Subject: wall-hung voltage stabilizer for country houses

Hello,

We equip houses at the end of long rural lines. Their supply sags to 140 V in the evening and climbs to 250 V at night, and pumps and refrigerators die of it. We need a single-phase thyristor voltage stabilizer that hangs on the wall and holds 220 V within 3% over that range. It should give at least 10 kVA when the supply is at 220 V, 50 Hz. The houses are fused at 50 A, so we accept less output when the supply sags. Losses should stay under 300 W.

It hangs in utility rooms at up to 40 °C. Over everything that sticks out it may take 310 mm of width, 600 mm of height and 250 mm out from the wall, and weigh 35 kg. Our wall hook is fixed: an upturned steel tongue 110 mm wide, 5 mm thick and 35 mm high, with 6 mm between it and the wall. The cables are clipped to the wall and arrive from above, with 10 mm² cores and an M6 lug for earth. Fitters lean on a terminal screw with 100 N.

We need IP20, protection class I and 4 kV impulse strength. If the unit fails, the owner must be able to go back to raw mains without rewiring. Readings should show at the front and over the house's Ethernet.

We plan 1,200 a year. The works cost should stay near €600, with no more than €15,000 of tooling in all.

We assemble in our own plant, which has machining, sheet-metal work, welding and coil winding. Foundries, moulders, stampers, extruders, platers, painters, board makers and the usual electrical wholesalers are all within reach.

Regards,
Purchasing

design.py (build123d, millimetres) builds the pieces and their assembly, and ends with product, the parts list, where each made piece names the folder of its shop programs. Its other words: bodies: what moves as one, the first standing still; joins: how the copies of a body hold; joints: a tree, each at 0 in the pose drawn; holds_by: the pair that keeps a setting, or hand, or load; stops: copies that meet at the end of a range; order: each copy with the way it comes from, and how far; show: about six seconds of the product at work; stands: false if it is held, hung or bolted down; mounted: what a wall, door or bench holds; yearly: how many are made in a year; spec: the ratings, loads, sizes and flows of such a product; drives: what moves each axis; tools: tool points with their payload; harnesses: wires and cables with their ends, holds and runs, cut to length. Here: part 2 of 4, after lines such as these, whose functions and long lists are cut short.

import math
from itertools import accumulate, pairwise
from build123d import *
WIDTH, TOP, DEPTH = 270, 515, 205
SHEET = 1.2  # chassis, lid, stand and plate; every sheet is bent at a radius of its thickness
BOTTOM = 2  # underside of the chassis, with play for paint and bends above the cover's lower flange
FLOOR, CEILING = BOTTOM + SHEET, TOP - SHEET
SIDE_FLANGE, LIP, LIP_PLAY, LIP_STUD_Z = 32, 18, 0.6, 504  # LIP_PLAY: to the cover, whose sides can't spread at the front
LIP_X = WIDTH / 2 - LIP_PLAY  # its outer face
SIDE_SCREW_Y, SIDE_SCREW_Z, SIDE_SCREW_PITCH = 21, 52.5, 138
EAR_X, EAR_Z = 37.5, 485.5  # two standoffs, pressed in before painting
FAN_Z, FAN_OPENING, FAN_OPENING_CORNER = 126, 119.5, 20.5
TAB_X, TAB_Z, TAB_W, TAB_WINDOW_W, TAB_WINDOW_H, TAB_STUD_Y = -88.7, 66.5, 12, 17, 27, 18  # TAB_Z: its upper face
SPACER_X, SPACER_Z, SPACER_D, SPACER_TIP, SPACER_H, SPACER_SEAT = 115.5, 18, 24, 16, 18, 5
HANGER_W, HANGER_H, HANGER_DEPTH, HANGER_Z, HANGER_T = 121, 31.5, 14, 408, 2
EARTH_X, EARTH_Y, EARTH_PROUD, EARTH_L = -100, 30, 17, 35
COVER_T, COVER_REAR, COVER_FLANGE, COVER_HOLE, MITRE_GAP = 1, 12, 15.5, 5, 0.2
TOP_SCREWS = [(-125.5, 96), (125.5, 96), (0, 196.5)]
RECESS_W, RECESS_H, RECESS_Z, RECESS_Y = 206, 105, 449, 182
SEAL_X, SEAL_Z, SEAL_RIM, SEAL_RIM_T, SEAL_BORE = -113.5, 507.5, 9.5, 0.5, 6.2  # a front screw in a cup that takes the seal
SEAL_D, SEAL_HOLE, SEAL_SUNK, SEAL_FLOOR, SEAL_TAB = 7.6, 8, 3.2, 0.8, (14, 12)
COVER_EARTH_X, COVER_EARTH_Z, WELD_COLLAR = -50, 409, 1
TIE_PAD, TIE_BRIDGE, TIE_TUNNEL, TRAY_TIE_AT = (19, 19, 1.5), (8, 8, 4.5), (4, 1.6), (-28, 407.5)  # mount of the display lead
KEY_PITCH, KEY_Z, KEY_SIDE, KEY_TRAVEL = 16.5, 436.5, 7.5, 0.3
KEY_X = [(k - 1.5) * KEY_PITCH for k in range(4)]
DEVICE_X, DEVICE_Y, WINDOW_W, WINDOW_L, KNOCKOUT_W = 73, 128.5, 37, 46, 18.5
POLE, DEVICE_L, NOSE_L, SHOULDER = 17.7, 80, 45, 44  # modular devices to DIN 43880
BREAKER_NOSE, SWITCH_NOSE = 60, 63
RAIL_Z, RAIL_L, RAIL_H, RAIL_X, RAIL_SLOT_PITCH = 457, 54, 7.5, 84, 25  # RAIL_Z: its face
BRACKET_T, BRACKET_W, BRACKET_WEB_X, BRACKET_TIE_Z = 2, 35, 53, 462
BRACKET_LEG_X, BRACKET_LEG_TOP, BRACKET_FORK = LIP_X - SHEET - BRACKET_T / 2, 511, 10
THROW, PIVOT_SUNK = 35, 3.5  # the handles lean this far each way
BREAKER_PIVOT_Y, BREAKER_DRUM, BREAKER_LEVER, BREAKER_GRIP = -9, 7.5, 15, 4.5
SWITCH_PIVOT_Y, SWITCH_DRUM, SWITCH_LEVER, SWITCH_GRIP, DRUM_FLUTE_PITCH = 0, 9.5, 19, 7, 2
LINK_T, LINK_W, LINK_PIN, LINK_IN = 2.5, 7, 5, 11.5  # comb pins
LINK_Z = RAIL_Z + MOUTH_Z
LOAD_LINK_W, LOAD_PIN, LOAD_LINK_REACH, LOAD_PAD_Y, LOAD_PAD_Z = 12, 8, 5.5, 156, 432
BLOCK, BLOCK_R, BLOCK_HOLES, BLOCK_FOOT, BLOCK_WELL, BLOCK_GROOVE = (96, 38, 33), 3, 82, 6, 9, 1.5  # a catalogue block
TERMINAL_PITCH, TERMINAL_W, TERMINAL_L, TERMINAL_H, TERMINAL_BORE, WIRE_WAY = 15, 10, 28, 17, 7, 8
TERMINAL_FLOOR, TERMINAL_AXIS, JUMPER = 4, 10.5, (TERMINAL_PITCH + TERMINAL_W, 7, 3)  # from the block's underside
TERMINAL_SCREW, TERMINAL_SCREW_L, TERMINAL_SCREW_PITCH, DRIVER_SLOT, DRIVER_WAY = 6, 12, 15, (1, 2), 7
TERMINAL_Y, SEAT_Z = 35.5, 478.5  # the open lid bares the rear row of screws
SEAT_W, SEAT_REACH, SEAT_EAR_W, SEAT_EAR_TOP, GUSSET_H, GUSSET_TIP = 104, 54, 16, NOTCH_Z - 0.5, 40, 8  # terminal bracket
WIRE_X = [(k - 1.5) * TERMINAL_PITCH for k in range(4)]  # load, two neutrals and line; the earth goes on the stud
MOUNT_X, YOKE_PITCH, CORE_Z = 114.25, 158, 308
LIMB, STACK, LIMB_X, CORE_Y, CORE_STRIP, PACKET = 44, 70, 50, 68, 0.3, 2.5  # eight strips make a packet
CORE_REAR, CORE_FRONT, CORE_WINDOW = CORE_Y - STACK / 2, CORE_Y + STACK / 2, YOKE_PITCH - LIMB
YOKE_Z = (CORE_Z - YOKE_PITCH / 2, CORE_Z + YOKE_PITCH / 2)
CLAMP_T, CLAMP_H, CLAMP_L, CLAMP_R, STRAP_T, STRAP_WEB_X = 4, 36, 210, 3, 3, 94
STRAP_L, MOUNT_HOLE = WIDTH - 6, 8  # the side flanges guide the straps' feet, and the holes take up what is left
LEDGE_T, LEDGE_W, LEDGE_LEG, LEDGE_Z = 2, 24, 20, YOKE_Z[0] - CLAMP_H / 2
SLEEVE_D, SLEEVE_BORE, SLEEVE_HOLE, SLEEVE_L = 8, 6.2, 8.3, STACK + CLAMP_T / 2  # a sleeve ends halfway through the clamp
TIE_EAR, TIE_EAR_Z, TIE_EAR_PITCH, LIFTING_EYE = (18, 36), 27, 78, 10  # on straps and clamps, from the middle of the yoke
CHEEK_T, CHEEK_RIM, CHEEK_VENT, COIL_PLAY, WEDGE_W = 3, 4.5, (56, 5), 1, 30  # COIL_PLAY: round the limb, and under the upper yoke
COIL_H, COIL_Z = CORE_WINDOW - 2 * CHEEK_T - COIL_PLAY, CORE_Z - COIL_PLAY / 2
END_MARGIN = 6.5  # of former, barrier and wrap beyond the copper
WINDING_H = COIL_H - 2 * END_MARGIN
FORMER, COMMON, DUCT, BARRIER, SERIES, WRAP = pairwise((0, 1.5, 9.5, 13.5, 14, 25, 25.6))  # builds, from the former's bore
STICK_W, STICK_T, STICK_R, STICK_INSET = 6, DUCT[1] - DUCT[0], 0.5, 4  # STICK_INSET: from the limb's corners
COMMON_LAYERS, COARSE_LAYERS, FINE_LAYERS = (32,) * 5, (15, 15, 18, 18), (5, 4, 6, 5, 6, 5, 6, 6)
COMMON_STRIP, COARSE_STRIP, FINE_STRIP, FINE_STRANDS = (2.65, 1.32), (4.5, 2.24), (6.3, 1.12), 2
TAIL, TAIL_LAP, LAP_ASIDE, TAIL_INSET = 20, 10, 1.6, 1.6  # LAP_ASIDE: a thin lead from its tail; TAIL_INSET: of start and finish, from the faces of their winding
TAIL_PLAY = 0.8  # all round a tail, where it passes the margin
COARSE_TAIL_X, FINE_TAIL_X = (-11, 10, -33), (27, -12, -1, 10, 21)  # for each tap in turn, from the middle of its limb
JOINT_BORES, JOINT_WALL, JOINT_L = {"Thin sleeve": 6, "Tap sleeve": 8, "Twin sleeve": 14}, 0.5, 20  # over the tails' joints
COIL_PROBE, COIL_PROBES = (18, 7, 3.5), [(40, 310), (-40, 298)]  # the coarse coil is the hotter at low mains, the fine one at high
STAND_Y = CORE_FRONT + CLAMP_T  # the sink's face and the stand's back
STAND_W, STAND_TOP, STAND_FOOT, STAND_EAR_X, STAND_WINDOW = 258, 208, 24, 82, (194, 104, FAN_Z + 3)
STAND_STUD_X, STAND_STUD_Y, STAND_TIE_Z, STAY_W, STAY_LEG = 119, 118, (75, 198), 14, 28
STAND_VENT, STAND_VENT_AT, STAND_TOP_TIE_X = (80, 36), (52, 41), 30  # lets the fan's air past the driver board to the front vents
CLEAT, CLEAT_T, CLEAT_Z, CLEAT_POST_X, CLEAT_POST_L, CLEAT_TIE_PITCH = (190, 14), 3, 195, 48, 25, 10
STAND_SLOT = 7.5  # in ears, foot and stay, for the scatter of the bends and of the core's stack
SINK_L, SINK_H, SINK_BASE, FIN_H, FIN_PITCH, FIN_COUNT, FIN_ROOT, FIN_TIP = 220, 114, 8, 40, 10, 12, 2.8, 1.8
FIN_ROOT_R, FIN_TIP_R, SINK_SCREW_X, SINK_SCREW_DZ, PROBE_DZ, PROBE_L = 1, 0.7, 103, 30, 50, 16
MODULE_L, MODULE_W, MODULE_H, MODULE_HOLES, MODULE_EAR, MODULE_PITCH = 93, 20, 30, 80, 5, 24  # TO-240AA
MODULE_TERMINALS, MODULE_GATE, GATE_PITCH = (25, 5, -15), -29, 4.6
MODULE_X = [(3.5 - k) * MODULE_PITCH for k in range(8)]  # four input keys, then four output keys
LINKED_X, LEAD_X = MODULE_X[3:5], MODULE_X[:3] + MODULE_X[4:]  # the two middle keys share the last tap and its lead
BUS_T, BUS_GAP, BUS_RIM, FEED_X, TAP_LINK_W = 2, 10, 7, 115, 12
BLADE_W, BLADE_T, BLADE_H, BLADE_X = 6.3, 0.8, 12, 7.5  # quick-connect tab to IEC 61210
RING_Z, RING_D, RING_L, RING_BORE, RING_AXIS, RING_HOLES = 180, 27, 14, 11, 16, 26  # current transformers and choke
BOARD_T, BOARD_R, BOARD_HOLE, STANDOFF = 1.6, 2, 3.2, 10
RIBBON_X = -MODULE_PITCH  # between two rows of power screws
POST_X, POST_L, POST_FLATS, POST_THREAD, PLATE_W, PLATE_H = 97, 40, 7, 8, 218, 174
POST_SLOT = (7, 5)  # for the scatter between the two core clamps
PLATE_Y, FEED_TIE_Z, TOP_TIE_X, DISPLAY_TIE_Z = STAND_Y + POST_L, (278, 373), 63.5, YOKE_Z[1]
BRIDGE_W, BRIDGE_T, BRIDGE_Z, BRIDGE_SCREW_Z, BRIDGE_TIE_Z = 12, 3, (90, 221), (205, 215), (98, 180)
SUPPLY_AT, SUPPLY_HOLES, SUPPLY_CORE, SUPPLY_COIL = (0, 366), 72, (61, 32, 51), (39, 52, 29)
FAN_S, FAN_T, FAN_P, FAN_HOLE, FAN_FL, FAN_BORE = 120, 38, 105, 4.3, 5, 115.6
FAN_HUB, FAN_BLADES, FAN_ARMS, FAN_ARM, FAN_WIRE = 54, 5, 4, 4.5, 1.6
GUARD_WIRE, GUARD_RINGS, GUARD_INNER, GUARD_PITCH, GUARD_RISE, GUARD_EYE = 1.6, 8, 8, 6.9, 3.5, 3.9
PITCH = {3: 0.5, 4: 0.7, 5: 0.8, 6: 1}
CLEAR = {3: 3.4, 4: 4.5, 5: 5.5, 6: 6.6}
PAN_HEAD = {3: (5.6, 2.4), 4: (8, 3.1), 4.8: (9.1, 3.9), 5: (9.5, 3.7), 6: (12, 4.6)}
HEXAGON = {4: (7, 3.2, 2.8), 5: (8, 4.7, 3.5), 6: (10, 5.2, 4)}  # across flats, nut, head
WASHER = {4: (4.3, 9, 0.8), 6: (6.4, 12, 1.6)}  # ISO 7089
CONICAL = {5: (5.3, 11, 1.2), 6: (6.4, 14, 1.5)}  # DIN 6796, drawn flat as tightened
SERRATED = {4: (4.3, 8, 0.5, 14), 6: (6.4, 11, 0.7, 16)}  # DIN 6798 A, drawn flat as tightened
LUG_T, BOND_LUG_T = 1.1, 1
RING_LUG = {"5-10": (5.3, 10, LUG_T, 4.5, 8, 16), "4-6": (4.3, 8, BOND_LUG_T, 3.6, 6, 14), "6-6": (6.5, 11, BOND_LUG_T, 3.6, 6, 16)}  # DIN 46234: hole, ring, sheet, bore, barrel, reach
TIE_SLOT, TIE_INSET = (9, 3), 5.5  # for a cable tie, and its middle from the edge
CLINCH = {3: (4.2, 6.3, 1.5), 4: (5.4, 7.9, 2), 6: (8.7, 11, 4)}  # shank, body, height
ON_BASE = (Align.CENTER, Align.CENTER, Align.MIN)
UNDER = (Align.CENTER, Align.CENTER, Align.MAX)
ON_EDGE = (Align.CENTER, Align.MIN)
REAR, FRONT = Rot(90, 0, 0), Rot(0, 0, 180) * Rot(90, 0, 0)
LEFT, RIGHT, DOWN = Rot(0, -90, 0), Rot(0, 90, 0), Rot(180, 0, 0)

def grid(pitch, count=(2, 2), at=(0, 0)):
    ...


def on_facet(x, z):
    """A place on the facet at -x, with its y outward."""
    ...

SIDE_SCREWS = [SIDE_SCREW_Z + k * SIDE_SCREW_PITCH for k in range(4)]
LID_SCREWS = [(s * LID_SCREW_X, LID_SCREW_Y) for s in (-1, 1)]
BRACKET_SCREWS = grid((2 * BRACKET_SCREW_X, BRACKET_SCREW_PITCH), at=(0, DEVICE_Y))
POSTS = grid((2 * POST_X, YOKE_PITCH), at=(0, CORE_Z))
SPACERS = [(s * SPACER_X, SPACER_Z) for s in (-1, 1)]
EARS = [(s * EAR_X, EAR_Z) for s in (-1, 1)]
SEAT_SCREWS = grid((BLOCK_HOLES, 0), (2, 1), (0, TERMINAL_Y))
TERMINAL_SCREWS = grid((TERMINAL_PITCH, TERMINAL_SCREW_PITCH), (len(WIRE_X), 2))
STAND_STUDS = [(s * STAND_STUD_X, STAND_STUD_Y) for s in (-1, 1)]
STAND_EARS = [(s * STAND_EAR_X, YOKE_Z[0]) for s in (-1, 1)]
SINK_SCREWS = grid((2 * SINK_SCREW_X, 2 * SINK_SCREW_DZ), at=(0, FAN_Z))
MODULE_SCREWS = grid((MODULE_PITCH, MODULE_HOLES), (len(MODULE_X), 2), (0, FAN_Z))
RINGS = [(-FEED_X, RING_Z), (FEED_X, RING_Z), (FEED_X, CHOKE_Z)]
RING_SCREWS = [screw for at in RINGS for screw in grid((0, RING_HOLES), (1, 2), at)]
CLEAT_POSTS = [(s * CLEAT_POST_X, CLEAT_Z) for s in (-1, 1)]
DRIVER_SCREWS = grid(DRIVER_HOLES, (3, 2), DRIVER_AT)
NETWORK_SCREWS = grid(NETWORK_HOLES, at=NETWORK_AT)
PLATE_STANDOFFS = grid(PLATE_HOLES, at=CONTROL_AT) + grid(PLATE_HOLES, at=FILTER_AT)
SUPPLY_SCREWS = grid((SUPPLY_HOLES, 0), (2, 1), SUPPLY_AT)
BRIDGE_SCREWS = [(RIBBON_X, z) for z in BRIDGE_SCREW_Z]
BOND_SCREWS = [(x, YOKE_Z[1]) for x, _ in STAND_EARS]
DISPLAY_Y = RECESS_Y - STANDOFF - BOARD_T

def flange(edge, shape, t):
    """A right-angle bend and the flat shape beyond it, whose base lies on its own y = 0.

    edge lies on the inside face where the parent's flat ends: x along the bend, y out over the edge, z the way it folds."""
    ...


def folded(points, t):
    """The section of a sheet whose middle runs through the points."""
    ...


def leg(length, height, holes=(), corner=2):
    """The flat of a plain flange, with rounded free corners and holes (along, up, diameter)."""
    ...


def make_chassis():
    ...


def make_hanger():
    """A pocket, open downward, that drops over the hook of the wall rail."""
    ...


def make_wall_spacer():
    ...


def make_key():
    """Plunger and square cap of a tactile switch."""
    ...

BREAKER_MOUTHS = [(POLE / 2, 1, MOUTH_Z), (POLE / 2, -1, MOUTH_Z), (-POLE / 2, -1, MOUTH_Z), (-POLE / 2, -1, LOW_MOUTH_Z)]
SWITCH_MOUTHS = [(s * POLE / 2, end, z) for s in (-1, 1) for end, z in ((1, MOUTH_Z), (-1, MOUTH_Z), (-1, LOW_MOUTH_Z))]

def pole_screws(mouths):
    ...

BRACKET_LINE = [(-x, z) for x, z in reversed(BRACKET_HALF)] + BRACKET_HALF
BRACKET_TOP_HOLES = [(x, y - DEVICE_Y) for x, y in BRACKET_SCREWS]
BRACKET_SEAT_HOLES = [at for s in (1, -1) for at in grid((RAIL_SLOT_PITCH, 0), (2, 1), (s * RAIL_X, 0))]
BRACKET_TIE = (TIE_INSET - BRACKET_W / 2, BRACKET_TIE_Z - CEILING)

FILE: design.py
def make_rail_bracket():
    """One strip with a cradle for each device, so that both stand in place before the links are clamped.

    It hangs from the top of the chassis and, by two forks, from the studs in its lips; z = 0 is its upper face."""
    webs, legs = ([Plane.YZ.offset(s * x) for s in (-1, 1)] for x in (BRACKET_WEB_X, BRACKET_LEG_X))
    with BuildPart() as bracket:
        extrude(Plane.XZ * folded(BRACKET_LINE, BRACKET_T), amount=BRACKET_W / 2, both=True)
        with Locations(*BRACKET_TOP_HOLES, *BRACKET_SEAT_HOLES):
            Hole(CLINCH[4][0] / 2)
        with BuildSketch(*webs, *legs):
            with Locations(BRACKET_TIE):
                SlotOverall(*TIE_SLOT, rotation=90)
        with BuildSketch(*legs):
            with Locations((0, BRACKET_LEG_TOP - CEILING)):
                SlotOverall(2 * BRACKET_FORK, CLEAR[4], rotation=90)
        extrude(amount=BRACKET_T, both=True, mode=Mode.SUBTRACT)
    return bracket.part


def comb_link(pins):
    """A flat copper comb whose back lies along y = 0 and whose pins point to -y."""
    with BuildPart() as link:
        with BuildSketch():
            with Locations(((min(pins) + max(pins)) / 2, 0.5)):
                RectangleRounded(max(pins) - min(pins) + LINK_PIN + 3, LINK_W, 1, align=ON_EDGE)
            with Locations(*[(x, -LINK_IN) for x in pins]):
                Rectangle(LINK_PIN, LINK_IN + 1, align=ON_EDGE)
        extrude(amount=LINK_T)
    return link.part


INNER_POLE, OUTER_POLE = DEVICE_X - POLE / 2, DEVICE_X + POLE / 2


def make_feed_link():
    """From the breaker's pole to the first common of the mode switch."""
    return comb_link([OUTER_POLE, -INNER_POLE])


LOAD_PAD = (LOAD_PAD_Y - DEVICE_Y - DEVICE_L / 2, LOAD_PAD_Z - LINK_Z + LINK_T / 2)
LOAD_LINK_LINE = [(0.5, LINK_T / 2), (LOAD_LINK_REACH, LINK_T / 2), (LOAD_LINK_REACH, LOAD_PAD[1]), (LOAD_PAD[0] - 8, LOAD_PAD[1])]


def make_load_link():
    """Leads the second common of the mode switch down to a pad for the load cable."""
    with BuildPart() as link:
        extrude(Plane.YZ * folded(LOAD_LINK_LINE, LINK_T), amount=LOAD_LINK_W / 2, both=True)
        with Locations((0, (0.5 - LINK_IN) / 2)):
            Box(LOAD_PIN, LINK_IN + 0.5, LINK_T, align=ON_BASE)
        with Locations((0, *LOAD_PAD)):
            Cylinder(CLEAR[5] / 2, LINK_T, mode=Mode.SUBTRACT)
    return link.part


# ================================================================ terminal block
def terminal_bracket_flats():
    """The shelf, in x and y, one ear, and one gusset, which runs on past its bend and leans on the back of the case."""
    t, high = SHEET, GUSSET_H - 2 * SHEET
    with BuildSketch() as shelf:
        with Locations((0, 3 * t)):
            Rectangle(SEAT_W - 4 * t, SEAT_REACH - 3 * t, align=ON_EDGE)
        with Locations(*SEAT_SCREWS):
            Circle(CLINCH[4][0] / 2, mode=Mode.SUBTRACT)
    with BuildSketch() as gusset:
        Polygon((3 * t, 0), (SEAT_REACH, 0), (SEAT_REACH, GUSSET_TIP), (t + GUSSET_TIP, high), (t, high), (t, 2 * t), (3 * t, 2 * t), align=None)
        fillet(gusset.vertices().filter_by_position(Axis.Y, GUSSET_TIP, high), 2)
    return shelf.sketch, leg(SEAT_EAR_W, SEAT_EAR_TOP - SEAT_Z - t, [(0, EAR_Z - SEAT_Z - t, CLEAR[3])]), gusset.sketch


def make_terminal_bracket():
    """A shelf under the cable entry. It hangs on the two posts by its ears, and its gussets take the fitter's push; z = 0 is its seat."""
    t, (shelf, ear, gusset) = SHEET, terminal_bracket_flats()
    with BuildPart() as bracket:
        extrude(shelf, amount=t, dir=(0, 0, -1))
        for side in (flange(Plane((EAR_X, 3 * t, 0), (-1, 0, 0), (0, 0, 1)), ear, t), flange(Plane((SEAT_W / 2 - 2 * t, 0, -t), (0, 1, 0), (0, 0, -1)), gusset, t)):
            add([side, side.mirror(Plane.YZ)])
    return bracket.part


TUNNELS = [Pos(x, 0, TERMINAL_FLOOR) for x in WIRE_X]
JUMPER_SEAT = Pos(0, 0, TERMINAL_FLOOR + TERMINAL_H)
TERMINAL_TIPS = [Pos(x, y, TERMINAL_AXIS + (y < 0) * TERMINAL_BORE / 2) for x, y in TERMINAL_SCREWS]


def make_terminal_housing():
    """Dead-front: tunnels and screws lie deep in their ways, out of a finger's reach."""
    length, depth, high = BLOCK
    with BuildPart() as housing:
        with BuildSketch():
            RectangleRounded(length, depth, BLOCK_R)
        extrude(amount=high)
        fillet(housing.edges().group_by(Axis.Z)[-1], 1)
        with BuildSketch(*[Plane.YZ.offset(x) for x, _ in grid((TERMINAL_PITCH, 0), (len(WIRE_X) + 1, 1))]):  # creepage grooves beside each way
            Rectangle(depth, high, align=ON_EDGE)
            Rectangle(depth - 2 * BLOCK_GROOVE, high - BLOCK_GROOVE, align=ON_EDGE, mode=Mode.SUBTRACT)
        extrude(amount=BLOCK_GROOVE / 2, both=True, mode=Mode.SUBTRACT)
        with Locations(*TUNNELS):
            Box(TERMINAL_W, TERMINAL_L, TERMINAL_H, align=ON_BASE, mode=Mode.SUBTRACT)
        with Locations(JUMPER_SEAT):
            Box(*JUMPER, align=ON_BASE, mode=Mode.SUBTRACT)
        with Locations(*[(x, 0, TERMINAL_AXIS) for x in WIRE_X]):
            Cylinder(WIRE_WAY / 2, depth, rotation=(90, 0, 0), mode=Mode.SUBTRACT)
        with Locations(*[(x, y, high) for x, y in TERMINAL_SCREWS]):
            Hole(DRIVER_WAY / 2, high - TERMINAL_AXIS)
        with Locations(*[(x, 0, high) for x, _ in SEAT_SCREWS]):
            CounterBoreHole(CLEAR[4] / 2, BLOCK_WELL / 2, high - BLOCK_FOOT)
    return housing.part


def make_terminal_tunnel():
    # Each mouth has a leaf that keeps the screw off the strands
    with BuildPart() as way:
        Box(TERMINAL_W, TERMINAL_L, TERMINAL_H, align=ON_BASE)
        with Locations((0, 0, TERMINAL_AXIS - TERMINAL_FLOOR)):
            Cylinder(TERMINAL_BORE / 2, TERMINAL_L, rotation=(90, 0, 0), mode=Mode.SUBTRACT)
            with GridLocations(0, TERMINAL_SCREW_PITCH, 1, 2):
                Cylinder(TERMINAL_SCREW / 2, TERMINAL_H, align=ON_BASE, mode=Mode.SUBTRACT)
    return way.part


def make_terminal_jumper():
    """Bridges the two neutral ways."""
    with BuildPart() as jumper:
        Box(*JUMPER, align=ON_BASE)
    return jumper.part


def make_terminal_screw():
    with BuildPart() as screw:
        Cylinder(TERMINAL_SCREW / 2, TERMINAL_SCREW_L, align=ON_BASE)
        chamfer(screw.edges().filter_by(GeomType.CIRCLE), 0.6 * PITCH[TERMINAL_SCREW])
        with Locations((0, 0, TERMINAL_SCREW_L)):
            Box(DRIVER_WAY, *DRIVER_SLOT, align=UNDER, mode=Mode.SUBTRACT)
    return screw.part


# ================================================================ autotransformer
def lapped_stack(length):
    """Like strips with a hole at one end, stacked along z; length is from hole to hole.

    Every other packet is turned end for end, so that limbs and yokes interleave over the whole of each corner, where a bolt squeezes them."""
    with BuildSketch() as strip:
        with Locations((LIMB / 2, 0)):
            Rectangle(length, LIMB)
        with Locations((length / 2, 0)):
            Circle(SLEEVE_HOLE / 2, mode=Mode.SUBTRACT)
    with BuildPart() as stack:
        with BuildSketch(*[Plane.XY.offset(k * PACKET - STACK / 2).rotated((0, 0, 180 * k)) for k in range(round(STACK / PACKET))]):
            add(strip.sketch)
        extrude(amount=PACKET)
    return stack.part


def make_core_limb():
    return lapped_stack(YOKE_PITCH)


def make_core_yoke():
    return lapped_stack(2 * LIMB_X)


DUCT_SPAN = [side + 2 * COIL_PLAY + sum(DUCT) for side in (LIMB, STACK)]


def coil_outline(build):
    with BuildSketch() as outline:
        RectangleRounded(LIMB + 2 * (COIL_PLAY + build), STACK + 2 * (COIL_PLAY + build), 1 + build)
    return outline.sketch


def coil_layer(builds, height=WINDING_H):
    # The room that the turns fill
    with BuildPart() as layer:
        with BuildSketch():
            add(coil_outline(builds[1]))
            add(coil_outline(builds[0]), mode=Mode.SUBTRACT)
        extrude(amount=height / 2, both=True)
    return layer.part


def make_coil_former():
    return coil_layer(FORMER, COIL_H)


def make_coil_wedge():
    """Driven in between limb and former, at front and rear."""
    with BuildPart() as wedge:
        Box(WEDGE_W, COIL_PLAY, COIL_H)
    return wedge.part


def lead_out(x, build):
    """Where a tail leaves the front of a coil, seen from above, with its y outward."""
    radius = COIL_PLAY + build
    turn = math.asin(math.copysign(max(abs(x) - LIMB / 2, 0), x) / radius)
    return Pos(x, STACK / 2 + radius * math.cos(turn)) * Rot(0, 0, -math.degrees(turn))


def tail_places(across):
    """Of start, taps and finish; each tap lies between the two layers that it joins."""
    step = (SERIES[1] - SERIES[0]) / (len(across) - 1)
    builds = [SERIES[0] + TAIL_INSET, *[SERIES[0] + k * step for k in range(1, len(across) - 1)], SERIES[1] - TAIL_INSET]
    return [lead_out(x, build) for x, build in zip(across, builds)]


COARSE_TAILS, FINE_TAILS = tail_places(COARSE_TAIL_X), tail_places(FINE_TAIL_X)
COMMON_TAIL_BUILD = SERIES[0] + TAIL_INSET - (COARSE_STRIP[1] + COMMON_STRIP[1]) / 2  # the finish lies on the start of the coarse winding
COMMON_TAILS = [lead_out(s * COARSE_TAIL_X[0], COMMON_TAIL_BUILD) for s in (1, -1)]


def tail_sections(places, strip, strands=1):
    """The strip is folded out of the end turn as it is wound, at a tap as an uncut loop, and keeps its enamel as far as the lap."""
    with BuildSketch() as sections:
        for at, legs in (((places[0], places[-1]), 1), (places[1:-1], 2)):
            with Locations(*at):
                Rectangle(strip[0], legs * strands * strip[1])
    return sections.sketch


def common_tail(build):
    """From its layer across the margin, clear of cheek and core clamp, and out along the barrier; z = 0 is the middle of the coil."""
    wide, t = COMMON_STRIP
    wall = BARRIER[0] - t / 2
    line = [(build, 0), (build, END_MARGIN / 2), (wall, END_MARGIN / 2), (wall, END_MARGIN + 1), (COMMON_TAIL_BUILD, TAIL - TAIL_LAP), (COMMON_TAIL_BUILD, TAIL)]
    with BuildPart() as tail:
        extrude(Plane.YZ.offset(COARSE_TAIL_X[0]) * Pos(STACK / 2 + COIL_PLAY, WINDING_H / 2) * folded(line, t), amount=wide / 2, both=True)
    return tail.part


def make_common_winding():
    """From neutral, innermost at the top, to the first input tap, outermost at the bottom."""
    half_layer = (COMMON[1] - COMMON[0]) / len(COMMON_LAYERS) / 2
    with BuildPart() as winding:
        add(coil_layer(COMMON))
        add([common_tail(COMMON[0] + half_layer), common_tail(COMMON[1] - half_layer).mirror(Plane.XY)])
    return winding.part


def make_reverse_common_winding():
    """In parallel with it on the other limb, whose flux runs the other way, and so wound the other way round."""
    return mirror(make_common_winding(), Plane.YZ)


def make_duct_stick():
    """Eight of them keep an air duct open between the two windings of a coil."""
    with BuildPart() as stick:
        with BuildSketch():
            RectangleRounded(STICK_W, STICK_T, STICK_R)
        extrude(amount=COIL_H / 2, both=True)
    return stick.part


def make_coil_barrier():
    return coil_layer(BARRIER, COIL_H)


def series_winding(tails):
    with BuildPart() as winding:
        add(coil_layer(SERIES))
        extrude(Pos(0, 0, -WINDING_H / 2) * tails, amount=TAIL, dir=(0, 0, -1))
    return winding.part


def make_coarse_winding():
    """From the first input tap to the third, in four layers of strip."""
    return series_winding(tail_sections(COARSE_TAILS, COARSE_STRIP))


def make_fine_winding():
    """From the third input tap to the fourth, in eight layers of twin strip, with the output taps."""
    return series_winding(tail_sections(FINE_TAILS, FINE_STRIP, FINE_STRANDS))


def make_upper_margin():
    """Paper strip, wound in with the layers. It shuts the end turns in between barrier and wrap, since they lie behind the vent slots."""
    return coil_layer(SERIES, END_MARGIN)


def lower_margin(tails):
    """The tails pass between its laps, which hold them apart."""
    with BuildPart() as margin:
        add(make_upper_margin())
        with BuildSketch():
            add(tails)
            offset(amount=TAIL_PLAY, kind=Kind.INTERSECTION)
        extrude(amount=END_MARGIN, both=True, mode=Mode.SUBTRACT)
    return margin.part


def make_coarse_margin():
    return lower_margin(tail_sections(COARSE_TAILS, COARSE_STRIP))


def make_fine_margin():
    return lower_margin(tail_sections(FINE_TAILS, FINE_STRIP, FINE_STRANDS))


def make_coil_wrap():
    """From cheek to cheek, past both ends of the vent slots."""
    return coil_layer(WRAP, COIL_H)


def make_coil_cheek():
    """Packs the coil against the yoke. The duct stays open at front and rear, and through a slot on the outer side."""
    with BuildPart() as cheek:
        with BuildSketch():
            add(coil_outline(WRAP[1]))
            RectangleRounded(LIMB + 2 * COIL_PLAY, STACK + 2 * COIL_PLAY, 1.5, mode=Mode.SUBTRACT)
            Rectangle(2 * LIMB_X, STACK + 2 * CHEEK_RIM, mode=Mode.INTERSECT)
            with Locations((DUCT_SPAN[0] / 2, 0)):
                SlotOverall(*CHEEK_VENT, rotation=90, mode=Mode.SUBTRACT)
        extrude(amount=CHEEK_T)
    return cheek.part


STRAP_HALF = [(STRAP_WEB_X, CORE_REAR - SHEET - STRAP_T / 2), (STRAP_WEB_X, STRAP_T / 2), (STRAP_L / 2, STRAP_T / 2)]
STRAP_LINE = [(-x, z) for x, z in reversed(STRAP_HALF)] + STRAP_HALF


def strap_ears():
    """They stand out beyond the yoke, and the input feed is tied to them, clear of the core."""
    with BuildSketch() as ears:
        with GridLocations(TIE_EAR_PITCH, 0, 3, 1):
            add(leg(*TIE_EAR, corner=CLAMP_R))
            with Locations((0, TIE_EAR_Z)):
                SlotOverall(*TIE_SLOT, mode=Mode.SUBTRACT)
    return ears.sketch


def lifting_ear():
    """For the hook that lowers the transformer into the chassis, and later for the neutral's tie."""
    return leg(*TIE_EAR, [(0, TIE_EAR_Z, LIFTING_EYE)], corner=CLAMP_R)


def make_core_strap():
    """A hat that holds a yoke off the back of the case; z = 0 lies under its feet."""
    with BuildPart() as strap:
        extrude(Plane.XZ * folded(STRAP_LINE, STRAP_T), amount=CLAMP_H / 2, both=True)
        extrude(Plane.XY.offset(CORE_REAR - SHEET) * strap_ears(), amount=STRAP_T, dir=(0, 0, -1))
        with GridLocations(2 * MOUNT_X, 0, 2, 1):
            Hole(CLINCH[6][0] / 2)
        with GridLocations(2 * LIMB_X, 0, 2, 1):
            Hole(CLEAR[6] / 2)
    return strap.part


def make_core_clamp():
    with BuildPart() as clamp:
        with BuildSketch():
            RectangleRounded(CLAMP_L, CLAMP_H, CLAMP_R)
            add(lifting_ear())
            for x, d in ((LIMB_X, SLEEVE_HOLE), (STAND_EAR_X, 4), (POST_X, 4)):
                with GridLocations(2 * x, 0, 2, 1):
                    Circle(d / 2, mode=Mode.SUBTRACT)
        extrude(amount=CLAMP_T)
    return clamp.part


LEDGE_LINE = [(LEDGE_LEG, -LEDGE_T / 2), (LEDGE_T / 2, -LEDGE_T / 2), (LEDGE_T / 2, -LEDGE_LEG)]


def make_core_ledge():
    """The lower strap is set against it, at z = 0, while the transformer's screws go in."""
    with BuildPart() as ledge:
        extrude(Plane.YZ * folded(LEDGE_LINE, LEDGE_T), amount=LEDGE_W / 2, both=True)
    return ledge.part


def make_bolt_sleeve():
    return ring(SLEEVE_BORE, SLEEVE_D, SLEEVE_L)


# ================================================================ power stage
SINK_THREADS = {d: [(x, z - FAN_Z) for x, z in places] for d, places in ((5, MODULE_SCREWS), (4, SINK_SCREWS), (3, [(0, FAN_Z + PROBE_DZ)]))}


def make_heat_sink():
    """z = 0 is the milled seat of the modules; every screw ends between two fins."""
    with BuildPart() as sink:
        with BuildSketch(Plane.YZ) as comb:
            Rectangle(SINK_H, SINK_BASE, align=(Align.CENTER, Align.MAX))
            with Locations(*grid((FIN_PITCH, 0), (FIN_COUNT, 1), (0, -SINK_BASE))):
                Polygon((FIN_ROOT / 2, 0), (-FIN_ROOT / 2, 0), (-FIN_TIP / 2, -FIN_H), (FIN_TIP / 2, -FIN_H), align=None)
            fillet(comb.vertices().group_by(Axis.Y)[0], FIN_TIP_R)
            fillet(comb.vertices().group_by(Axis.Y)[-2].sort_by(Axis.X)[2:-2], FIN_ROOT_R)
        extrude(amount=SINK_L / 2, both=True)
        for d, places in SINK_THREADS.items():
            with Locations(*places):
                Hole(d / 2, SINK_BASE + 1)
    return sink.part

def stand_web():
    """The upright flat of the stand, in x and z."""
    with BuildSketch() as web:
        with Locations((0, FLOOR + 2 * SHEET)):
            Rectangle(STAND_W, STAND_TOP - FLOOR - 2 * SHEET, align=ON_EDGE)
        fillet(web.vertices().group_by(Axis.Y)[-1], 4)
        with Locations(*[(x, STAND_TOP) for x, _ in STAND_EARS + RINGS[2:]]):
            RectangleRounded(18, 2 * (YOKE_Z[0] + 8 - STAND_TOP), 3)
        with Locations((0, STAND_WINDOW[2])):
            RectangleRounded(*STAND_WINDOW[:2], 2, mode=Mode.SUBTRACT)
        with Locations(STAND_VENT_AT):
            RectangleRounded(*STAND_VENT, 4, mode=Mode.SUBTRACT)
        with Locations(*[(s * STAND_TOP_TIE_X, STAND_TOP - TIE_INSET) for s in (-1, 1)]):
            SlotOverall(*TIE_SLOT, mode=Mode.SUBTRACT)  # for the ties of the input current's lead
        with Locations(*[(TIE_INSET - STAND_W / 2, z) for z in STAND_TIE_Z]):
            SlotOverall(*TIE_SLOT, rotation=90, mode=Mode.SUBTRACT)  # for the ties of the fan and network leads
        with Locations(*STAND_EARS):
            SlotOverall(STAND_SLOT, CLEAR[4], rotation=90, mode=Mode.SUBTRACT)
        for places, d in ((SINK_SCREWS, CLEAR[4]), (DRIVER_SCREWS + NETWORK_SCREWS + RING_SCREWS + CLEAT_POSTS, CLINCH[3][0])):
            with Locations(*places):
                Circle(d / 2, mode=Mode.SUBTRACT)
    return web.sketch


def stand_foot():
    with BuildSketch() as foot:
        add(leg(STAND_W, STAND_FOOT - 2 * SHEET))
        with Locations(*[(x, y - STAND_Y - 2 * SHEET) for x, y in STAND_STUDS]):
            SlotOverall(STAND_SLOT, CLEAR[4], rotation=90, mode=Mode.SUBTRACT)
    return foot.sketch


def make_sink_stand():
    """Carries the sink and two boards, and turns most of the fan's air up through the transformer."""
    with BuildPart() as stand:
        extrude(Plane.XZ * stand_web(), amount=SHEET, dir=(0, 1, 0))
        add(flange(Plane((0, SHEET, FLOOR + 2 * SHEET), (1, 0, 0), (0, 1, 0)), stand_foot(), SHEET))
    return stand.part


STAY_REACH = STAND_Y - TAB_STUD_Y - SHEET / 2
STAY_LINE = [(-STAY_W / 2, SHEET / 2), (STAY_REACH, SHEET / 2), (STAY_REACH, -STAY_LEG)]


def make_sink_stay():
    """From the stud on the chassis's tab, at the origin, to the back of the stand."""
    with BuildPart() as stay:
        extrude(Plane.YZ * folded(STAY_LINE, SHEET), amount=STAY_W / 2, both=True)
        with BuildSketch():
            SlotOverall(STAND_SLOT, CLEAR[4], rotation=90)
        extrude(amount=SHEET, mode=Mode.SUBTRACT)
    return stay.part


CLEAT_HOLES = sorted([(x, 0) for x, _ in CLEAT_POSTS] + [(x + s * CLEAT_TIE_PITCH / 2, 0) for x in LEAD_X for s in (-1, 1)])


def make_lead_cleat():
    """Braces the seven tap leads, each by a tie through a pair of holes."""
    with BuildPart() as cleat:
        Box(*CLEAT, CLEAT_T, align=ON_BASE)
        with Locations(*CLEAT_HOLES):
            Hole(CLEAR[3] / 2)
    return cleat.part


def make_thyristor_module():
    """TO-240AA; the midpoint terminal is toward +y and the gate pins toward -y."""
    with BuildPart() as module:
        with BuildSketch():
            RectangleRounded(MODULE_W, MODULE_L, 2)
        extrude(amount=MODULE_EAR)
        Box(MODULE_W, MODULE_HOLES - 14, MODULE_H - 1, align=ON_BASE)
        with Locations((0, MODULE_GATE, MODULE_H)):
            Box(MODULE_W, 10, 9, align=UNDER, mode=Mode.SUBTRACT)
            with GridLocations(GATE_PITCH, 0, 4, 1):
                Box(0.8, 2.8, 9, align=UNDER)
        with Locations(*[(0, y, MODULE_H) for y in MODULE_TERMINALS]):
            Box(13, 12, 1, align=UNDER)
            Hole(2.5, 11)
        with GridLocations(0, MODULE_HOLES, 1, 2):
            Hole(6.3 / 2)
    return module.part


def make_bus_plate():
    """Joins both outer terminals of four modules, so that each pair of thyristors lies in anti-parallel."""
    high, low = MODULE_TERMINALS[1:]
    with BuildPart() as bus:
        with BuildSketch() as flat:
            inner, outer, tail = BUS_GAP / 2, MODULE_X[0] + BUS_RIM + 1, FEED_X + BUS_RIM + 1
            Polygon((inner, low - BUS_RIM), (tail, low - BUS_RIM), (tail, low + BUS_RIM), (outer, low + BUS_RIM), (outer, high + BUS_RIM), (inner, high + BUS_RIM), align=None)
            fillet(flat.vertices(), 2)
            with Locations((FEED_X, low), *[(x, y) for x in MODULE_X[:4] for y in (high, low)]):
                Circle(CLEAR[5] / 2, mode=Mode.SUBTRACT)
        extrude(amount=BUS_T / 2, both=True)
    return bus.part


def make_tap_link():
    """Joins the two keys that share the last tap."""
    with BuildPart() as link:
        with BuildSketch():
            SlotCenterToCenter(MODULE_PITCH, TAP_LINK_W)
            with GridLocations(MODULE_PITCH, 0, 2, 1):
                Circle(CLEAR[5] / 2, mode=Mode.SUBTRACT)
        extrude(amount=BUS_T)
    return link.part


def make_bus_tab():
    """A blade that stands up beside a terminal screw."""
    t = BLADE_T
    with BuildPart() as tab:
        with BuildSketch():
            Circle(5)
            Rectangle(BLADE_X - 1.5 * t, BLADE_W, align=(Align.MIN, Align.CENTER))
            Circle(5.3 / 2, mode=Mode.SUBTRACT)
        extrude(amount=t)
        add(flange(Plane((BLADE_X - 1.5 * t, 0, t), (0, -1, 0), (0, 0, 1)), leg(BLADE_W, BLADE_H - 2 * t, [(0, BLADE_H - 2 * t - 4, 1.6)], corner=1), t))
    return tab.part


def cased_ring():
    """A ring core in a case with a screw foot; the cable passes along y."""
    with BuildPart() as case:
        with BuildSketch():
            RectangleRounded(14, RING_HOLES + 8, 3)
            with GridLocations(0, RING_HOLES, 1, 2):
                Circle(CLEAR[3] / 2, mode=Mode.SUBTRACT)
        extrude(amount=2)
        with BuildSketch(Plane.XZ):
            Rectangle(18, RING_AXIS, align=ON_EDGE)
            with Locations((0, RING_AXIS)):
                Circle(RING_D / 2)
                Circle(RING_BORE / 2, mode=Mode.SUBTRACT)
        extrude(amount=RING_L / 2, both=True)
    return case.part


def make_current_transformer():
    return cased_ring()


def make_ferrite_choke():
    return cased_ring()


def make_sink_probe():
    with BuildPart() as probe:
        with BuildSketch():
            Circle(3)
            Rectangle(8, 4, align=(Align.MIN, Align.CENTER))
            Circle(3.2 / 2, mode=Mode.SUBTRACT)
        extrude(amount=0.8)
        with Locations((PROBE_L - 5.5, 0, 2.2)):
            Cylinder(2, 11, rotation=(0, 90, 0))
    return probe.part


def make_coil_probe():
    with BuildPart() as probe:
        Box(*COIL_PROBE, align=ON_BASE)
        fillet(probe.edges().group_by(Axis.Z)[-1], 1)
    return probe.part


# ================================================================ control plate
def make_board_plate():
    """In x and z about the middle of the core."""
    with BuildPart() as plate:
        with BuildSketch():
            RectangleRounded(PLATE_W, PLATE_H, 4)
            with Locations((0, -CORE_Z)):
                with Locations((RIBBON_X, BRIDGE_SCREW_Z[0] - BRIDGE_W / 2)):
                    RectangleRounded(BRIDGE_W + 2, PLATE_H / 2, 3, align=ON_EDGE)  # a tongue, so that no board covers the bridge's screws
                with Locations(*[(s * (PLATE_W / 2 - TIE_INSET), z) for s in (-1, 1) for z in FEED_TIE_Z], (TIE_INSET - PLATE_W / 2, DISPLAY_TIE_Z)):
                    SlotOverall(*TIE_SLOT, rotation=90, mode=Mode.SUBTRACT)  # for the ties of the two feed cables and the display lead
                with Locations(*grid((2 * TIE_INSET, 0), (2, 1), (TOP_TIE_X, YOKE_Z[1]))):
                    SlotOverall(*TIE_SLOT, rotation=90, mode=Mode.SUBTRACT)  # and of the leads that go up from the filter board
                with Locations(*POSTS):
                    SlotOverall(*POST_SLOT, rotation=90, mode=Mode.SUBTRACT)
                with Locations(*PLATE_STANDOFFS, *SUPPLY_SCREWS, *BRIDGE_SCREWS):
                    Circle(CLINCH[3][0] / 2, mode=Mode.SUBTRACT)
        extrude(amount=SHEET)
    return plate.part


def make_ribbon_bridge():
    """Carries the driver's ribbon over the live buses; y = 0 is its lower end."""
    with BuildPart() as bridge:
        with BuildSketch():
            Rectangle(BRIDGE_W, BRIDGE_Z[1] - BRIDGE_Z[0], align=ON_EDGE)
        extrude(amount=BRIDGE_T)
        with Locations(*[(0, z - BRIDGE_Z[0]) for z in BRIDGE_SCREW_Z]):
            Hole(CLEAR[3] / 2)
    return bridge.part


def make_supply_transformer():
    """EI 60/30 in a channel frame."""
    with BuildPart() as unit:
        with BuildSketch():
            SlotOverall(SUPPLY_HOLES + 12, 18)
            with GridLocations(SUPPLY_HOLES, 0, 2, 1):
                Circle(CLEAR[3] / 2, mode=Mode.SUBTRACT)
        extrude(amount=1)
        Box(*SUPPLY_CORE, align=ON_BASE)
        with BuildSketch(Plane.XY.offset(SUPPLY_CORE[2] / 2)):
            RectangleRounded(*SUPPLY_COIL[:2], 4)
        extrude(amount=SUPPLY_COIL[2] / 2, both=True)
    return unit.part


# ================================================================ fan
def make_fan_frame():
    with BuildPart() as frame:
        with BuildSketch(Plane.XY, Plane.XY.offset(FAN_T - FAN_FL)):
            RectangleRounded(FAN_S, FAN_S, 6)
        extrude(amount=FAN_FL)
        Cylinder(FAN_S / 2 - 0.2, FAN_T, align=ON_BASE)
        Cylinder(FAN_BORE / 2, FAN_T, align=ON_BASE, mode=Mode.SUBTRACT)
        Cylinder(FAN_HUB / 2, FAN_ARM, align=ON_BASE)
        with PolarLocations((FAN_BORE + FAN_HUB) / 4, FAN_ARMS):
            Box((FAN_BORE - FAN_HUB) / 2 + 2, 2 * FAN_WIRE + 1.4, FAN_ARM, align=ON_BASE)
        Cylinder(5, FAN_T - 12, align=ON_BASE)  # bearing tube
        with GridLocations(FAN_P, FAN_P, 2, 2):
            Hole(FAN_HOLE / 2)
    return frame.part


def make_fan_rotor():
    low, high = FAN_ARM + 0.4, FAN_T - 0.5
    tall, tip = high - low - 0.8, FAN_BORE / 2 - 1.5
    with BuildPart() as blade:
        for r, lean in ((FAN_HUB / 2 - 5, 52), (tip + 2, 32)):
            c, s = math.cos(math.radians(lean)), math.sin(math.radians(lean))
            half = tall / s / 2 * 0.94
            with BuildSketch(Plane((r, 0, (low + high) / 2), (0, c, s), (1, 0, 0))):
                with BuildLine():
                    ThreePointArc((-half, 0), (0, half * 0.14 + 1.3), (half, 0))
                    ThreePointArc((half, 0), (0, half * 0.14), (-half, 0))
                make_face()
        loft()
        with Locations((0, 0, low)):
            Cylinder(tip, high - low, align=ON_BASE, mode=Mode.INTERSECT)
    with BuildPart() as rotor:
        with Locations((0, 0, low)):
            Cylinder(FAN_HUB / 2, high - low, align=ON_BASE)
        fillet(rotor.edges().group_by(Axis.Z)[-1], 2)
        with PolarLocations(0, FAN_BLADES):
            add(blade.part)
        Cylinder(5.05, FAN_T - 12, align=ON_BASE, mode=Mode.SUBTRACT)
    return rotor.part


def make_fan_guard():
    """Eight rings, welded under two V-shaped wires that end in eyes."""
    r, corner = GUARD_WIRE / 2, FAN_P / 2
    level = r + GUARD_RISE
    arm = [(d, d, z) for d, z in ((corner - GUARD_EYE / math.sqrt(2), r), (corner - 6, r), (corner - 10, level))]
    with BuildPart() as rib:
        with BuildLine():
            FilletPolyline(*arm, (0.8, 0, level), *[(x, -y, z) for x, y, z in reversed(arm)], radius=6)
        with BuildSketch(Plane(arm[0], z_dir=(1, 1, 0))):
            Circle(r - 0.1)
        sweep()
        with Locations((corner, corner, r), (corner, -corner, r)):
            Torus(GUARD_EYE, r)
    with BuildPart() as guard:
        with PolarLocations(0, 2):
            add(rib.part)
        with Locations((0, 0, level - GUARD_WIRE + 0.5)):
            for k in range(GUARD_RINGS):
                Torus(GUARD_INNER + k * GUARD_PITCH, r)
    return guard.part


# ================================================================ standard parts
def ring(bore, outside, thick):
    with BuildPart() as part:
        with BuildSketch():
            Circle(outside / 2)
            Circle(bore / 2, mode=Mode.SUBTRACT)
        extrude(amount=thick)
    return part.part


def make_serrated_washer(d):
    bore, outside, thick, teeth = SERRATED[d]
    with BuildPart() as washer:
        add(ring(bore, outside, thick))
        with PolarLocations(outside / 2, teeth):
            Box((outside - bore) / 2, 0.3, thick, align=ON_BASE, mode=Mode.SUBTRACT)
    return washer.part


def make_ring_lug(size):
    """The rolled barrel points to +y."""
    hole, outside, t, bore, barrel, reach = RING_LUG[size]
    with BuildPart() as lug:
        with BuildSketch():
            Circle(outside / 2)
            Rectangle(bore + t, reach - barrel, align=ON_EDGE)
            Circle(hole / 2, mode=Mode.SUBTRACT)
        extrude(amount=t)
        with BuildSketch(Plane.XZ.offset(-reach)):
            with Locations((0, t + bore / 2)):
                Circle(t + bore / 2)
                Circle(bore / 2, mode=Mode.SUBTRACT)
        extrude(amount=barrel)
    return lug.part


def make_earth_stud():
    with BuildPart() as stud:
        Cylinder(3, EARTH_L, align=UNDER)
        chamfer(stud.edges().filter_by(GeomType.CIRCLE), 0.6 * PITCH[6])
    return stud.part


def make_pan_screw(d, length):
    """ISO 7045, or a pointed tapping screw where d is no metric thread."""
    head, high = PAN_HEAD[d]
    point, tip = (0.6 * PITCH[d], d / 2 - 0.6 * PITCH[d]) if d in PITCH else (0.8 * d, 0.1 * d)
    with BuildPart() as screw:
        with BuildSketch(Plane.XZ):
            with BuildLine():
                Polyline((head / 2, 0.45 * high), (head / 2, 0), (d / 2, 0), (d / 2, point - length), (tip, -length), (0, -length), (0, high), (0.2 * head, high))
                RadiusArc((0.2 * head, high), (head / 2, 0.45 * high), 0.36 * head)
            make_face()
        revolve(axis=Axis.Z)
        with BuildSketch(Plane.XZ, Plane.YZ):
            Polygon((0.28 * head, high), (-0.28 * head, high), (-0.08 * head, 0.4 * high), (0.08 * head, 0.4 * high), align=None)
        extrude(amount=0.06 * head, both=True, mode=Mode.SUBTRACT)
    return screw.part


def hexagon(flats, high):
    with BuildPart() as part:
        Cylinder(flats / math.sqrt(3) + 0.05, high, align=ON_BASE)
        chamfer(part.edges().filter_by(GeomType.CIRCLE), 0.09 * flats)
        with BuildSketch():
            RegularPolygon(flats / 2, 6, major_radius=False)
        extrude(amount=high, mode=Mode.INTERSECT)
    return part.part


def make_hex_bolt(d, length):
    with BuildPart() as bolt:
        Cylinder(d / 2, length, align=UNDER)
        chamfer(bolt.edges().group_by(Axis.Z)[0], 0.6 * PITCH[d])
        add(hexagon(HEXAGON[d][0], HEXAGON[d][2]))
    return bolt.part


def make_nut(d):
    with BuildPart() as nut:
        add(hexagon(*HEXAGON[d][:2]))
        Hole(d / 2)
    return nut.part


def make_clinch_nut(d):
    shank, body, high = CLINCH[d]
    with BuildPart() as nut:
        Cylinder(body / 2, high, align=ON_BASE)
        Cylinder(shank / 2, 0.9, align=UNDER)
        Hole(d / 2)
    return nut.part


def make_stud(length):
    with BuildPart() as stud:
        Cylinder(2, length, align=ON_BASE)
        chamfer(stud.edges().group_by(Axis.Z)[-1], 0.45)
    return stud.part


def make_weld_stud():
    with BuildPart() as stud:
        add(make_stud(8))
        Cylinder(5.5 / 2, WELD_COLLAR, align=ON_BASE)
    return stud.part


def make_plate_post():
    undercut = 1.5 * PITCH[4]
    with BuildPart() as post:
        Cylinder(0.59 * POST_FLATS, POST_L, align=ON_BASE)
        chamfer(post.edges().filter_by(GeomType.CIRCLE), 0.08 * POST_FLATS)
        with BuildSketch():
            RegularPolygon(POST_FLATS / 2, 6, major_radius=False, rotation=30)
        extrude(amount=POST_L, mode=Mode.INTERSECT)
        with Locations((0, 0, POST_L)):
            Hole(2, POST_THREAD)
        Cylinder(2 - 0.65 * PITCH[4], undercut, align=UNDER)
        with Locations((0, 0, -undercut)):
            Cylinder(2, POST_THREAD - undercut, align=UNDER)
        chamfer(post.edges().group_by(Axis.Z)[0], 0.6 * PITCH[4])
    return post.part


# ================================================================ places
BREAKER_PIVOT = (DEVICE_X, DEVICE_Y + BREAKER_PIVOT_Y, RAIL_Z + BREAKER_NOSE - PIVOT_SUNK)
SWITCH_PIVOT = (-DEVICE_X, DEVICE_Y + SWITCH_PIVOT_Y, RAIL_Z + SWITCH_NOSE - PIVOT_SUNK)
DEVICE_REAR, DEVICE_FRONT = DEVICE_Y - DEVICE_L / 2, DEVICE_Y + DEVICE_L / 2
DEVICE_SCREWS = [(s * DEVICE_X + x, DEVICE_Y + y) for s, mouths in ((1, BREAKER_MOUTHS), (-1, SWITCH_MOUTHS)) for x, y in pole_screws(mouths)]
RAIL_SCREWS = [(x, DEVICE_Y) for x, _ in BRACKET_SEAT_HOLES]
TERMINAL_BLOCK = Pos(0, TERMINAL_Y, SEAT_Z)
SEAL = on_facet(SEAL_X, SEAL_Z) * FRONT
TIE_MOUNT = Pos(TRAY_TIE_AT[0], RECESS_Y - COVER_T, TRAY_TIE_AT[1]) * REAR
CLEAT_Y = STAND_Y + CLEAT_POST_L
LIP_STUDS = [Pos(s * LIP_X, DEVICE_Y, LIP_STUD_Z) * way for s, way in ((1, LEFT), (-1, RIGHT))]
MODULE_TOP = STAND_Y + MODULE_H
BUS_FACE = MODULE_TOP + BUS_T
TAP_Z, FEED_Z = FAN_Z + MODULE_TERMINALS[0], FAN_Z + MODULE_TERMINALS[2]
BUS_TABS = [(x, FAN_Z + MODULE_TERMINALS[1]) for x in (MODULE_X[1], MODULE_X[4])]
TAP_SEATS = {x: MODULE_TOP + BUS_T * (x in LINKED_X) for x in MODULE_X}
POWER_SCREWS = [(x, y + LUG_T * (x in LEAD_X), TAP_Z) for x, y in TAP_SEATS.items()]
POWER_SCREWS += [(x, BUS_FACE + BLADE_T * ((x, FAN_Z + dz) in BUS_TABS), FAN_Z + dz) for x in MODULE_X for dz in MODULE_TERMINALS[1:]]
EARTH_SEAT_Z = CEILING - SERRATED[6][2] - HEXAGON[6][1]  # under the stud's own nut
EARTH_LUG_Z = [EARTH_SEAT_Z - k * BOND_LUG_T for k in range(3)]  # two lugs, then the washer
EARTH_LUGS = [Pos(EARTH_X, EARTH_Y, z) * Rot(0, 0, 90 + way) * DOWN for z, way in zip(EARTH_LUG_Z, (0, 105))]
BONDS = [Pos(x, STAND_Y, z) * FRONT for x, z in BOND_SCREWS]
COVER_EARTH = Pos(COVER_EARTH_X, RECESS_Y - COVER_T, COVER_EARTH_Z) * REAR
PADS = [*[Pos(s * FEED_X, BUS_FACE, FEED_Z) * FRONT for s in (1, -1)], Pos(-OUTER_POLE, LOAD_PAD_Y, LOAD_PAD_Z) * DOWN]
LUGS = {
    "Power lug": ("5-10", [*[Pos(x, TAP_SEATS[x], TAP_Z) * FRONT for x in LEAD_X], *PADS[:2], PADS[2] * Rot(0, 0, -55)]),
    "Stud lug": ("6-6", EARTH_LUGS),
    "Bond lug": ("4-6", [*BONDS, COVER_EARTH * Pos(0, 0, WELD_COLLAR) * Rot(0, 0, 135)]),
}
STICKS = [Pos(at) * Rot(0, 0, turn) for span, turn in (((LIMB - 2 * STICK_INSET, DUCT_SPAN[1]), 0), ((DUCT_SPAN[0], STACK - 2 * STICK_INSET), 90)) for at in grid(span)]
COILS, COIL_FACE = [Pos(s * LIMB_X, CORE_Y, COIL_Z) for s in (1, -1)], CORE_FRONT + COIL_PLAY + WRAP[1]
MARGIN_Z = (COIL_H - END_MARGIN) / 2
# Each joint's axis, with its z from the middle of the coil toward the tip.
COARSE_ENDS, FINE_ENDS = ([coil * at * DOWN for at in tails] for coil, tails in zip(COILS, (COARSE_TAILS, FINE_TAILS)))
NEUTRAL_ENDS = [coil * at * Pos(s * LAP_ASIDE, 0) for s, coil, at in zip((-1, 1), COILS, COMMON_TAILS)]
FAR_COMMON_END = NEUTRAL_ENDS[1] * DOWN
JOINTS = {"Thin sleeve": [*NEUTRAL_ENDS, FAR_COMMON_END], "Tap sleeve": [COARSE_ENDS[1], *FINE_ENDS], "Twin sleeve": COARSE_ENDS[::2]}
STAND_SEATS = [*[Pos(x, y, FLOOR + SHEET) for x, y in STAND_STUDS], Pos(TAB_X, TAB_STUD_Y, TAB_Z + SHEET)]
FAN_Y = SHEET + FAN_T

if __name__ == "__main__":
    m3x6, m4x6, m4x8, m4x10, m5x10, m5x12, m5x14, m6x12 = (make_pan_screw(*size) for size in ((3, 6), (4, 6), (4, 8), (4, 10), (5, 10), (5, 12), (5, 14), (6, 12)))
    clinch = {d: make_clinch_nut(d) for d in CLINCH}
    nut = {d: make_nut(d) for d in HEXAGON}
    washer = {d: ring(*size) for d, size in WASHER.items()}
    conical = {d: ring(*size) for d, size in CONICAL.items()}
    serrated = {d: make_serrated_washer(d) for d in SERRATED}
    w4, w6, c5, c6, s4, s6 = WASHER[4][2], WASHER[6][2], CONICAL[5][2], CONICAL[6][2], SERRATED[4][2], SERRATED[6][2]
    standoff, key, module, stick = ring(3, CLINCH[3][0], STANDOFF), make_key(), make_thyristor_module(), make_duct_stick()
    sides = [(-1, LEFT), (1, RIGHT)]
    bracket_nuts = [(CEILING, BRACKET_SCREWS), (RAIL_Z - RAIL_H, RAIL_SCREWS)]
    yoke, limb = make_core_yoke(), make_core_limb()
    joint_sleeves = {name: [end * Pos(0, 0, COIL_H / 2) * ring(bore, bore + 2 * JOINT_WALL, JOINT_L) for end in JOINTS[name]] for name, bore in JOINT_BORES.items()}
    keys = [Pos(x, DISPLAY_Y + BOARD_T, KEY_Z) * FRONT for x in KEY_X]
    earth, earth_seat, earth_lugs = Pos(EARTH_X, EARTH_Y, TOP), Pos(EARTH_X, EARTH_Y, CEILING) * DOWN, Pos(EARTH_X, EARTH_Y, EARTH_LUG_Z[-1]) * DOWN
    earth_clamp = earth * Pos(0, 0, s6 + HEXAGON[6][1])  # where the installation's lug goes
    lugs = {name: [place * make_ring_lug(size) for place in places] for name, (size, places) in LUGS.items()}
    *bonds, cover_bond = (place * Pos(0, 0, BOND_LUG_T) for place in LUGS["Bond lug"][1])
    fan_faces, yokes = [(0, REAR), (FAN_Y, FRONT)], list(zip(YOKE_Z, (FRONT * Rot(0, 0, 180), FRONT)))

    assembly = Compound(children=[
        make_chassis(),  # Chassis-1
        Pos(0, -HANGER_DEPTH, HANGER_Z) * FRONT * make_hanger(),  # Hanger-1
        *[Pos(s * (WIDTH / 2 - SHEET), SIDE_SCREW_Y, z) * way * DOWN * clinch[4] for s, way in sides for z in SIDE_SCREWS],  # Case nut
        *[Pos(x, y, CEILING) * DOWN * clinch[4] for x, y in TOP_SCREWS + LID_SCREWS],  # Case nut
        *[Pos(x, SHEET, z) * FRONT * clinch[4] for x, z in SPACERS],  # Case nut
        *[Pos(s * STRAP_WEB_X, SHEET, LEDGE_Z) * make_core_ledge() for s in (-1, 1)],  # Core ledge
        SEAL * Pos(0, 0, -SEAL_SUNK - SHEET) * DOWN * clinch[3],  # Seal nut-1
        *[Pos(x, SHEET, z) * REAR * standoff for x, z in EARS],  # Ear post
        *[Pos(x, y, BOTTOM) * make_stud(10) for x, y in STAND_STUDS],  # Stand stud
        Pos(TAB_X, TAB_STUD_Y, TAB_Z - SHEET) * make_stud(10),  # Stand stud-3
        *[Pos(x, 0, z) * REAR * make_wall_spacer() for x, z in SPACERS],  # Wall spacer
        *[Pos(x, -SPACER_SEAT, z) * REAR * m4x10 for x, z in SPACERS],  # Spacer screw
        earth * Pos(0, 0, EARTH_PROUD) * make_earth_stud(),  # Earth stud-1
        *lugs["Stud lug"],  # Stud lug
        *[place * washer[6] for place in (earth_clamp, earth_lugs)],  # Earth washer
        *[place * serrated[6] for place in (earth_seat, earth_lugs * Pos(0, 0, w6), earth)],  # Earth lock washer
